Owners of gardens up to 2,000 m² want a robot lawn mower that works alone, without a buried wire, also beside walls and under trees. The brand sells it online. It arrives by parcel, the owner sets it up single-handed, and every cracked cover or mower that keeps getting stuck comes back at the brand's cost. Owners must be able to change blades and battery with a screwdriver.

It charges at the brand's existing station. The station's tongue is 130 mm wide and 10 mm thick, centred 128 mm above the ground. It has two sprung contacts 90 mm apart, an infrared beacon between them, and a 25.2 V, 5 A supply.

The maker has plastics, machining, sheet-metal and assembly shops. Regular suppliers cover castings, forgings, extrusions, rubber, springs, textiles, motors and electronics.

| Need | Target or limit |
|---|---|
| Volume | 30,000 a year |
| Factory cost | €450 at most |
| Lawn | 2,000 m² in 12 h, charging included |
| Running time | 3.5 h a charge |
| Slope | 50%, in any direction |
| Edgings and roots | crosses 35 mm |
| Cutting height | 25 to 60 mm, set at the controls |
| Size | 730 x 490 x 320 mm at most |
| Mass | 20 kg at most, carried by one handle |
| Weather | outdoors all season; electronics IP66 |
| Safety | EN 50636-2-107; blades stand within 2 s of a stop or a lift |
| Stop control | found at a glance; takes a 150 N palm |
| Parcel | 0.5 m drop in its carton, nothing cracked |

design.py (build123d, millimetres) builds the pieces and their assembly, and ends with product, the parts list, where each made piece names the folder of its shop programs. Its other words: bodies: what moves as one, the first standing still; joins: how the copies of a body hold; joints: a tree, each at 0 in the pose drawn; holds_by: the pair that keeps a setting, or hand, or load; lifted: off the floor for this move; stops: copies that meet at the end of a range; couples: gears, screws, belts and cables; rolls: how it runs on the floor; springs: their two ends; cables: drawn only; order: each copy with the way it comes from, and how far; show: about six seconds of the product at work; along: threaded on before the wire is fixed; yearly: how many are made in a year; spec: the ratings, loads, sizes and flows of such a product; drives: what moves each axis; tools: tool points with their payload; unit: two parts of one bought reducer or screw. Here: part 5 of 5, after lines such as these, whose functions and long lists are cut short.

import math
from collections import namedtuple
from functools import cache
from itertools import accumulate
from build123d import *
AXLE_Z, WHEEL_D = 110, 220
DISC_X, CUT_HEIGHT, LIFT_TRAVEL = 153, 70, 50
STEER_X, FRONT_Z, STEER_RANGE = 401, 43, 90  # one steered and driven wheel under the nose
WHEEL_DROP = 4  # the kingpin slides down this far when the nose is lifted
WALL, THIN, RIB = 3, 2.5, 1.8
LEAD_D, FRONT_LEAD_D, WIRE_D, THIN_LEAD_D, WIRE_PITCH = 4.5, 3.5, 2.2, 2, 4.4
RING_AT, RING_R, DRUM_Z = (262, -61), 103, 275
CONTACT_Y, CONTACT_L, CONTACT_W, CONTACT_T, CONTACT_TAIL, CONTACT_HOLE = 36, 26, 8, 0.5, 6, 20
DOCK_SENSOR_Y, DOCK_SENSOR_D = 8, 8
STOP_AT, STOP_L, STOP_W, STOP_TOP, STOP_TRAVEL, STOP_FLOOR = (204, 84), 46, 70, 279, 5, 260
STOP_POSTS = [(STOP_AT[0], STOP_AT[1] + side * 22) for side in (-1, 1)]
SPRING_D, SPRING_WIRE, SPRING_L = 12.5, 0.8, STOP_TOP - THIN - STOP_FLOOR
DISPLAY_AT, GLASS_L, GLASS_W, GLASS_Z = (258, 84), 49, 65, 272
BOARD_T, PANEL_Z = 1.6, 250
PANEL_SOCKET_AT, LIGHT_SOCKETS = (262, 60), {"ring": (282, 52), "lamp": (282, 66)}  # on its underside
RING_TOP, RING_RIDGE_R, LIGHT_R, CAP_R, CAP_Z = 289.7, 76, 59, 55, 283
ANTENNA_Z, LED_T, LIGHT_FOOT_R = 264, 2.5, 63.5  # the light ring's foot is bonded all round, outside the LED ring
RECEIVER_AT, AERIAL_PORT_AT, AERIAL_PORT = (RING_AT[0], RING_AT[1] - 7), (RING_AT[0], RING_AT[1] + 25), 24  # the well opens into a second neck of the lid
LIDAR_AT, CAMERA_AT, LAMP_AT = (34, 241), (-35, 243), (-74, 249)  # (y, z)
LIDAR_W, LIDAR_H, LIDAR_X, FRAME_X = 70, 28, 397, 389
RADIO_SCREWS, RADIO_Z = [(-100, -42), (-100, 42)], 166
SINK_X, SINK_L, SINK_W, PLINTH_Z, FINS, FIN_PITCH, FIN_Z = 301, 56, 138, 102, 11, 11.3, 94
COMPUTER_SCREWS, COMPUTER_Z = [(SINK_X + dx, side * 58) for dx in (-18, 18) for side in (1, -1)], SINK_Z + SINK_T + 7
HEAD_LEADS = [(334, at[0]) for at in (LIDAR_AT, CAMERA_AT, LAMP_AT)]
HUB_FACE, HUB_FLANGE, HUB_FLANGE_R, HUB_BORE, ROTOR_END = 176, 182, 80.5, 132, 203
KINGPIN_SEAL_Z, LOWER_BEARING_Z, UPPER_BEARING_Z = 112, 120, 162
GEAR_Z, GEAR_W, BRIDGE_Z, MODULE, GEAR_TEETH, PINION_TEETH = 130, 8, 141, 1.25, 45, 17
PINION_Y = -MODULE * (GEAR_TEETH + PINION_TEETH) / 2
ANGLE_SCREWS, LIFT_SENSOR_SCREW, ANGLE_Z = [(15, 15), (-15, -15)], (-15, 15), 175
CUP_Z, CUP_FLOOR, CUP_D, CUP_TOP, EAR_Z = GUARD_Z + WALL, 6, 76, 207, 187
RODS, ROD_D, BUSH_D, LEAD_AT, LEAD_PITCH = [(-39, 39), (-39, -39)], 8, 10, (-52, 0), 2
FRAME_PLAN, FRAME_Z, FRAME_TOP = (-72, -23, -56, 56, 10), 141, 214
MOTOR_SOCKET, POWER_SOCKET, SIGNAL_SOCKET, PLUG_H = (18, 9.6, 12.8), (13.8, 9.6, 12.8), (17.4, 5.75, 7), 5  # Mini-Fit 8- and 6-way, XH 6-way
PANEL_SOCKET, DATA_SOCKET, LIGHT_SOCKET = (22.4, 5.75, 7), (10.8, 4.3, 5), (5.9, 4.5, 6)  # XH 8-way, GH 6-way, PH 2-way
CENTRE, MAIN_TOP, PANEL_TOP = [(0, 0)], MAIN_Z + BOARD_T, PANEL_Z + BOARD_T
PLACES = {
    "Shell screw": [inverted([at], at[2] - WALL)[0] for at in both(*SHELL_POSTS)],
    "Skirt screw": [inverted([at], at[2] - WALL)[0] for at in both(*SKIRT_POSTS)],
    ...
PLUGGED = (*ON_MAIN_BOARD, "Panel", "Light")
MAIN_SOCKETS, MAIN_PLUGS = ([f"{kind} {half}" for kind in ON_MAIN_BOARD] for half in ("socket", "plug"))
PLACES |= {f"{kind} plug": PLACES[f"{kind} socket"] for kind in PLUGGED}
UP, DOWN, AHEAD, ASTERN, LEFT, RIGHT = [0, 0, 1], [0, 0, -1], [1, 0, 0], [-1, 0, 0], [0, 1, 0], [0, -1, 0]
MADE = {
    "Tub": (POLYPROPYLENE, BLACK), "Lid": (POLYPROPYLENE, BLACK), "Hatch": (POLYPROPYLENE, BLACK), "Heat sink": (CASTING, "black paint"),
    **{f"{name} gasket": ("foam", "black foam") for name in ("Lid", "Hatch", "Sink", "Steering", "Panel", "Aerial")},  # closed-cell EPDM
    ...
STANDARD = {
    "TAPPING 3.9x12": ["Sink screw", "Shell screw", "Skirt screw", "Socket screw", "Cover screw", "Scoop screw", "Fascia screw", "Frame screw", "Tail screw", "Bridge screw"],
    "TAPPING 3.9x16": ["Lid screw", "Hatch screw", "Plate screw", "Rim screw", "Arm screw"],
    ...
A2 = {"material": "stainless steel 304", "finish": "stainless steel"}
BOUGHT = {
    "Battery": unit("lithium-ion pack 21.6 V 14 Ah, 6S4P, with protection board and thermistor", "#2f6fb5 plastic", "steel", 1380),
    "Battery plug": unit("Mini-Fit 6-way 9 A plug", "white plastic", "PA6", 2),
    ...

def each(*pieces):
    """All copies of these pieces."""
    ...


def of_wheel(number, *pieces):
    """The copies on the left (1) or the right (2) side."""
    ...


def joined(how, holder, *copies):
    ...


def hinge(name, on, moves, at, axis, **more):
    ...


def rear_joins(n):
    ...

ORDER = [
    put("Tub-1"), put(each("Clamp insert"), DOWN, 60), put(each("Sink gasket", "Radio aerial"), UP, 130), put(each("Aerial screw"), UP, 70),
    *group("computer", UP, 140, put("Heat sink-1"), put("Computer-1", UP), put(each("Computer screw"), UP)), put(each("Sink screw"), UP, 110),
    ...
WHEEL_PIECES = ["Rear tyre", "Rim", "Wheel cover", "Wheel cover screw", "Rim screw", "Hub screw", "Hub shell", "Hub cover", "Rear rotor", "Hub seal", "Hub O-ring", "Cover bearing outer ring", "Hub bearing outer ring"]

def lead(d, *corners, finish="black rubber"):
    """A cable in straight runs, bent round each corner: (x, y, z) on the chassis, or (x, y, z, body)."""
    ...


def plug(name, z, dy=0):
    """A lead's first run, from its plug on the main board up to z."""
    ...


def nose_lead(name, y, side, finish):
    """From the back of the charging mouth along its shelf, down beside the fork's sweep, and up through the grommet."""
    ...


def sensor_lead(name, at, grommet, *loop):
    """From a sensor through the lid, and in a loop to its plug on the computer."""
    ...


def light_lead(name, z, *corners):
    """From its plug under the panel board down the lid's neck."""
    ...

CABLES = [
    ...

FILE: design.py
    lead(2, *plug("steering", ANGLE_Z + 2.5, 4), (STEER_X - 35, -20, ANGLE_Z + 2.5), (STEER_X - 16, -4, ANGLE_Z + 2.5)),
    lead(2, *plug("steering", ANGLE_Z + 9, 0), (STEER_X - 38, -22, ANGLE_Z + 9), (STEER_X - 28, 22, ANGLE_Z + 9), (STEER_X - 5, 22, ANGLE_Z + 9)),
    lead(3.5, *plug("computer", 172), (358, -64, 172), (358, -60, COMPUTER_Z + 5), (SINK_X + 25, -45, COMPUTER_Z + 5)),
    lead(1.8, (RADIO_SCREWS[0][0], 0, RADIO_Z + BOARD_T), (RADIO_SCREWS[0][0], 0, 176), (-60, -96, 176), (205, -96, 176), (214, -30, 134), (258, -30, 134), (266, -30, COMPUTER_Z + 5), (SINK_X - 25, -30, COMPUTER_Z + 5)),
    *(nose_lead("charge", side * CONTACT_Y + 0.5, side, finish) for side, finish in ((1, "red plastic"), (-1, "black plastic"))),
    *(nose_lead("dock", side * DOCK_SENSOR_Y + 3, side, "grey plastic") for side in (1, -1)),
    # each of the four leads from the lid has a loop that lets it rise 200
    sensor_lead("lidar", LIDAR_AT, HEAD_LEADS[0], (255, 32, 184), (255, -2, 176), (305, 4, 170), (325, 18, 168)),
    sensor_lead("camera", CAMERA_AT, HEAD_LEADS[1], (255, -44, 184), (255, -10, 168), (312, -18, 166), (334, -22, 168)),
    lead(LEAD_D, *plug("panel", 172), (310, 84, 172), (310, 132, 176), (272, 132, 186), (PANEL_SOCKET_AT[0] - 4, 96, 188), (*PANEL_SOCKET_AT, 196), (*PANEL_SOCKET_AT, PANEL_Z - PANEL_SOCKET[2] - PLUG_H)),
    lead(LEAD_D, *plug("satellite", 172), (308, -88, 172), (308, -130, 176), (270, -130, 186), (AERIAL_PORT_AT[0], -92, 192), (AERIAL_PORT_AT[0], AERIAL_PORT_AT[1] - 4, 197), (AERIAL_PORT_AT[0], AERIAL_PORT_AT[1] - 4, ANTENNA_Z)),
    light_lead("ring", 203, (AERIAL_PORT_AT[0], AERIAL_PORT_AT[1] + 8, 203), (AERIAL_PORT_AT[0], AERIAL_PORT_AT[1] + 8, DRUM_Z + 1.3), (RING_AT[0], RING_AT[1] + CAP_R - 2, DRUM_Z + 1.3)),
    light_lead("lamp", 200, (306, 60, 200), (306, -60, 200), (*HEAD_LEADS[2], 199), (*HEAD_LEADS[2], LAMP_AT[1]), (FRAME_X, *LAMP_AT)),
    lead(1, (DISPLAY_AT[0], 108, PANEL_TOP), (DISPLAY_AT[0], 108, GLASS_Z - THIN - 3.5), finish="#c98a2b plastic"),
]

product = {
    "name": "Robot lawn mower",
    "yearly": 30000,
    "pieces": {
        **{name: {"folder": name.lower().replace(" ", "_"), "material": material, "finish": finish} for name, (material, finish) in MADE.items()},
        **{name: {"bought": size, **(A2 if size.startswith(("TAPPING", "ISO")) else {})} for size, names in STANDARD.items() for name in names},
        **BOUGHT,
    },
    "bodies": {
        "chassis": ["Tub-1"],
        "left wheel": of_wheel(1, *WHEEL_PIECES),
        "right wheel": of_wheel(2, *WHEEL_PIECES),
        "steering gear": each("Steering gear", "Lower bearing inner ring", "Upper bearing inner ring"),
        "fork": [*each("Fork", "Kingpin", "Kingpin gland", "Front gland", "Circlip", "Angle magnet", "Lift magnet", "Cap screw", "Fork grommet", "Wheel coupling", "Front axle", "Front axle bush", "Front stator", "Front winding", "Front Hall board"),
                 *(copy for n in (1, 2) for copy in of_wheel(n, "Axle cap", "Front bearing inner ring"))],
        "front wheel": [*each("Front tyre", "Front hub", "Front cover", "Front cover screw", "Front rotor", "Front seal", "Front O-ring"), "Front bearing outer ring-1", "Front bearing outer ring-2"],
        "pinion": each("Pinion", "Pinion screw", "Steering motor shaft"),
        "carriage": each("Motor cup", "Guide bush", "Lead nut", "Nut screw", "Home magnet", "Motor O-ring", "Cutter motor", "Cutter motor screw", "Guard", "Guard screw"),
        "lead screw": each("Lead screw", "Lift motor shaft", "Lead washer", "Lead end screw"),
        "disc": each("Disc", "Disc hub", "Hub washer", "Shaft end screw", "Disc screw", "Cutter rotor", "Blade insert", "Blade screw"),
        **{f"blade {k + 1}": [copy] for k, copy in enumerate(each("Blade"))},
        "stop key": each("Stop key", "Key screw", "Key magnet"),
    },
    "joins": [
        *joined("press", "Tub-1", "Guide rod-1", *each("Clamp insert", "Tub grommet", "Nose grommet", "Wiper")), *joined("press", "Lid-1", *each("Lid grommet", "Lamp grommet", "Breather")), ["Keypad-1", "Top cover-1", "press"],
        *joined("glue", "Top cover-1", *each("Satellite receiver", "LED ring", "Light ring", "Display glass", "Display")), ["Antenna cap-1", "Light ring-1", "glue"], ["Key magnet-1", "Stop key-1", "glue"],
        ["Lamp-1", "Fascia-1", "glue"], ["Bracket bush-1", "Sensor bracket-1", "press"], *joined("glue", "Charging mouth-1", *each("Dock sensor")), *joined("glue", "Battery-1", *each("Battery pad")), ["Battery plug-1", "Battery-1", "press"],
        *joined("solder", "Main board-1", "Panel socket-2", *each(*MAIN_SOCKETS)), *joined("solder", "Panel board-1", "Panel socket-1", *each("Key switch", "Light socket")),
        *joined("press", "Computer-1", *each("Data plug")),
        *([plug, socket, "press"] for kind in PLUGGED for plug, socket in zip(each(f"{kind} plug"), each(f"{kind} socket"))),
        *rear_joins(1), *rear_joins(2),
        *joined("press", "Steering plate-1", *each("Lower bearing outer ring", "Kingpin seal")), ["Upper bearing outer ring-1", "Steering bridge-1", "press"],
        *joined("press", "Kingpin-1", *each("Fork", "Kingpin gland")), *joined("glue", "Kingpin-1", *each("Angle magnet", "Lift magnet")), ["Circlip-1", "Kingpin-1", "snap"],
        ["Fork grommet-1", "Fork-1", "press"], ["Wheel coupling-1", "Fork grommet-1", "press"], *joined("press", "Front axle-1", "Front axle bush-1", "Front gland-1", "Front stator-1"), *joined("clamp", "Front axle-1", "Axle cap-1", "Axle cap-2"),
        ["Front rotor-1", "Front hub-1", "glue"], *joined("press", "Front hub-1", "Front bearing outer ring-2", "Front seal-2"), *joined("press", "Front cover-1", "Front bearing outer ring-1", "Front seal-1"), ["Front tyre-1", "Front hub-1", "glue"],
        *joined("press", "Motor cup-1", *each("Guide bush")), ["Home magnet-1", "Motor cup-1", "glue"], *joined("press", "Disc-1", *each("Blade insert")),
    ],
    "joints": [
        hinge("left wheel", "chassis", "left wheel", (0, HUB_FACE, AXLE_Z), LEFT),
        hinge("right wheel", "chassis", "right wheel", (0, -HUB_FACE, AXLE_Z), LEFT),
        hinge("steering", "chassis", "steering gear", (STEER_X, 0, LOWER_BEARING_Z), UP, range=[-STEER_RANGE, STEER_RANGE]),
        {"name": "wheel drop", "type": "slide", "on": "steering gear", "moves": "fork", "at": [STEER_X, 0, LOWER_BEARING_Z], "axis": DOWN, "range": [0, WHEEL_DROP], "holds_by": "load", "lifted": True},
        hinge("front wheel", "fork", "front wheel", (STEER_X, 0, FRONT_Z), LEFT),
        hinge("pinion", "chassis", "pinion", (STEER_X, PINION_Y, BRIDGE_Z), UP),
        {"name": "lift", "type": "slide", "on": "chassis", "moves": "carriage", "at": [DISC_X, 0, EAR_Z], "axis": UP, "range": [-LIFT_TRAVEL, 0]},
        hinge("lead screw", "chassis", "lead screw", (DISC_X + LEAD_AT[0], LEAD_AT[1], FRAME_TOP), UP),
        hinge("disc", "carriage", "disc", (DISC_X, 0, CUP_Z), UP),
        *(hinge(f"blade {k + 1}", "disc", f"blade {k + 1}", place.position, UP, slack=True) for k, place in enumerate(PLACES["Blade"])),
        {"name": "stop key", "type": "slide", "on": "chassis", "moves": "stop key", "at": [*STOP_AT, STOP_TOP], "axis": DOWN, "range": [0, STOP_TRAVEL]},
    ],
    "stops": [
        {"joint": "lift", "at": 0, "between": ["Motor cup-1", "Lift frame-1"]}, {"joint": "lift", "at": -LIFT_TRAVEL, "between": ["Motor cup-1", "Tub-1"]},
        {"joint": "wheel drop", "at": 0, "between": ["Kingpin-1", "Lower bearing inner ring-1"]}, {"joint": "wheel drop", "at": WHEEL_DROP, "between": ["Circlip-1", "Upper bearing inner ring-1"]},
        {"joint": "stop key", "at": 0, "between": ["Key screw-1", "Top cover-1"]}, {"joint": "stop key", "at": STOP_TRAVEL, "between": ["Stop key-1", "Top cover-1"]},
    ],
    "couples": [
        {"follows": "pinion", "drive": "steering", "ratio": -GEAR_TEETH / PINION_TEETH, "between": ["Pinion-1", "Steering gear-1"]},
        {"follows": "lead screw", "drive": "lift", "ratio": -360 / LEAD_PITCH, "between": ["Lead screw-1", "Lead nut-1"], "unit": True},
    ],
    "drives": [
        *({"joint": f"{side} wheel", "by": of_wheel(n, "Rear stator", "Rear rotor"), "rated": 5.5, "peak": 12, "speed": 312} for n, side in ((1, "left"), (2, "right"))),
        {"joint": "front wheel", "by": each("Front stator", "Front rotor"), "rated": 1, "peak": 2.4, "speed": 800},
        {"joint": "steering", "by": each("Steering motor", "Steering motor shaft"), "rated": 2.5, "peak": 5, "speed": 90},
        {"joint": "lift", "by": each("Lift motor", "Lift motor shaft"), "rated": 100, "peak": 200, "speed": 4},
        {"joint": "disc", "by": each("Cutter motor", "Cutter rotor"), "rated": 0.25, "peak": 0.38, "speed": 15000},
    ],
    "tools": [{"on": "Disc-1", "at": [DISC_X, 0, CUT_HEIGHT], "payload_kg": 0}],
    "rolls": {"along": AHEAD, "wheels": [["left wheel", "Rear tyre-1"], ["right wheel", "Rear tyre-2"], ["front wheel", "Front tyre-1"]]},
    "springs": [{"copy": copy, "from": ["chassis", [*at, STOP_FLOOR]], "to": ["stop key", [*at, STOP_FLOOR + SPRING_L]]} for copy, at in zip(each("Stop spring"), STOP_POSTS)],
    "cables": CABLES,
    "order": ORDER,
    "show": [
        {"move": {"lift": -40}, "seconds": 1},
        {"move": {"roll": 500, "disc": -1800}, "seconds": 2, "steady": True},
        {"move": {"steering": 90, "disc": -2520}, "seconds": 0.8, "steady": True},
        {"move": {"steering": 0, "disc": -3240}, "seconds": 0.8, "steady": True},
        {"move": {"roll": 0, "disc": -4320}, "seconds": 1.4},
        {"move": {"stop key": STOP_TRAVEL, "lift": 0}, "seconds": 0.6},
        {"move": {"stop key": 0}, "seconds": 0.2},
    ],
    "spec": {"size": [655.5, 445, 289.7], "grams": 17840, "volts": 21.6, "watts": 62, "ip": 66, "run_hours": 4.8,
             "loads": [{"on": "Top cover-1", "newtons": 175, "way": UP, "at": [-100, 0, 268]}, {"on": "Stop key-1", "newtons": 150, "way": DOWN}]},  # carried by its handle; a palm on the key
}
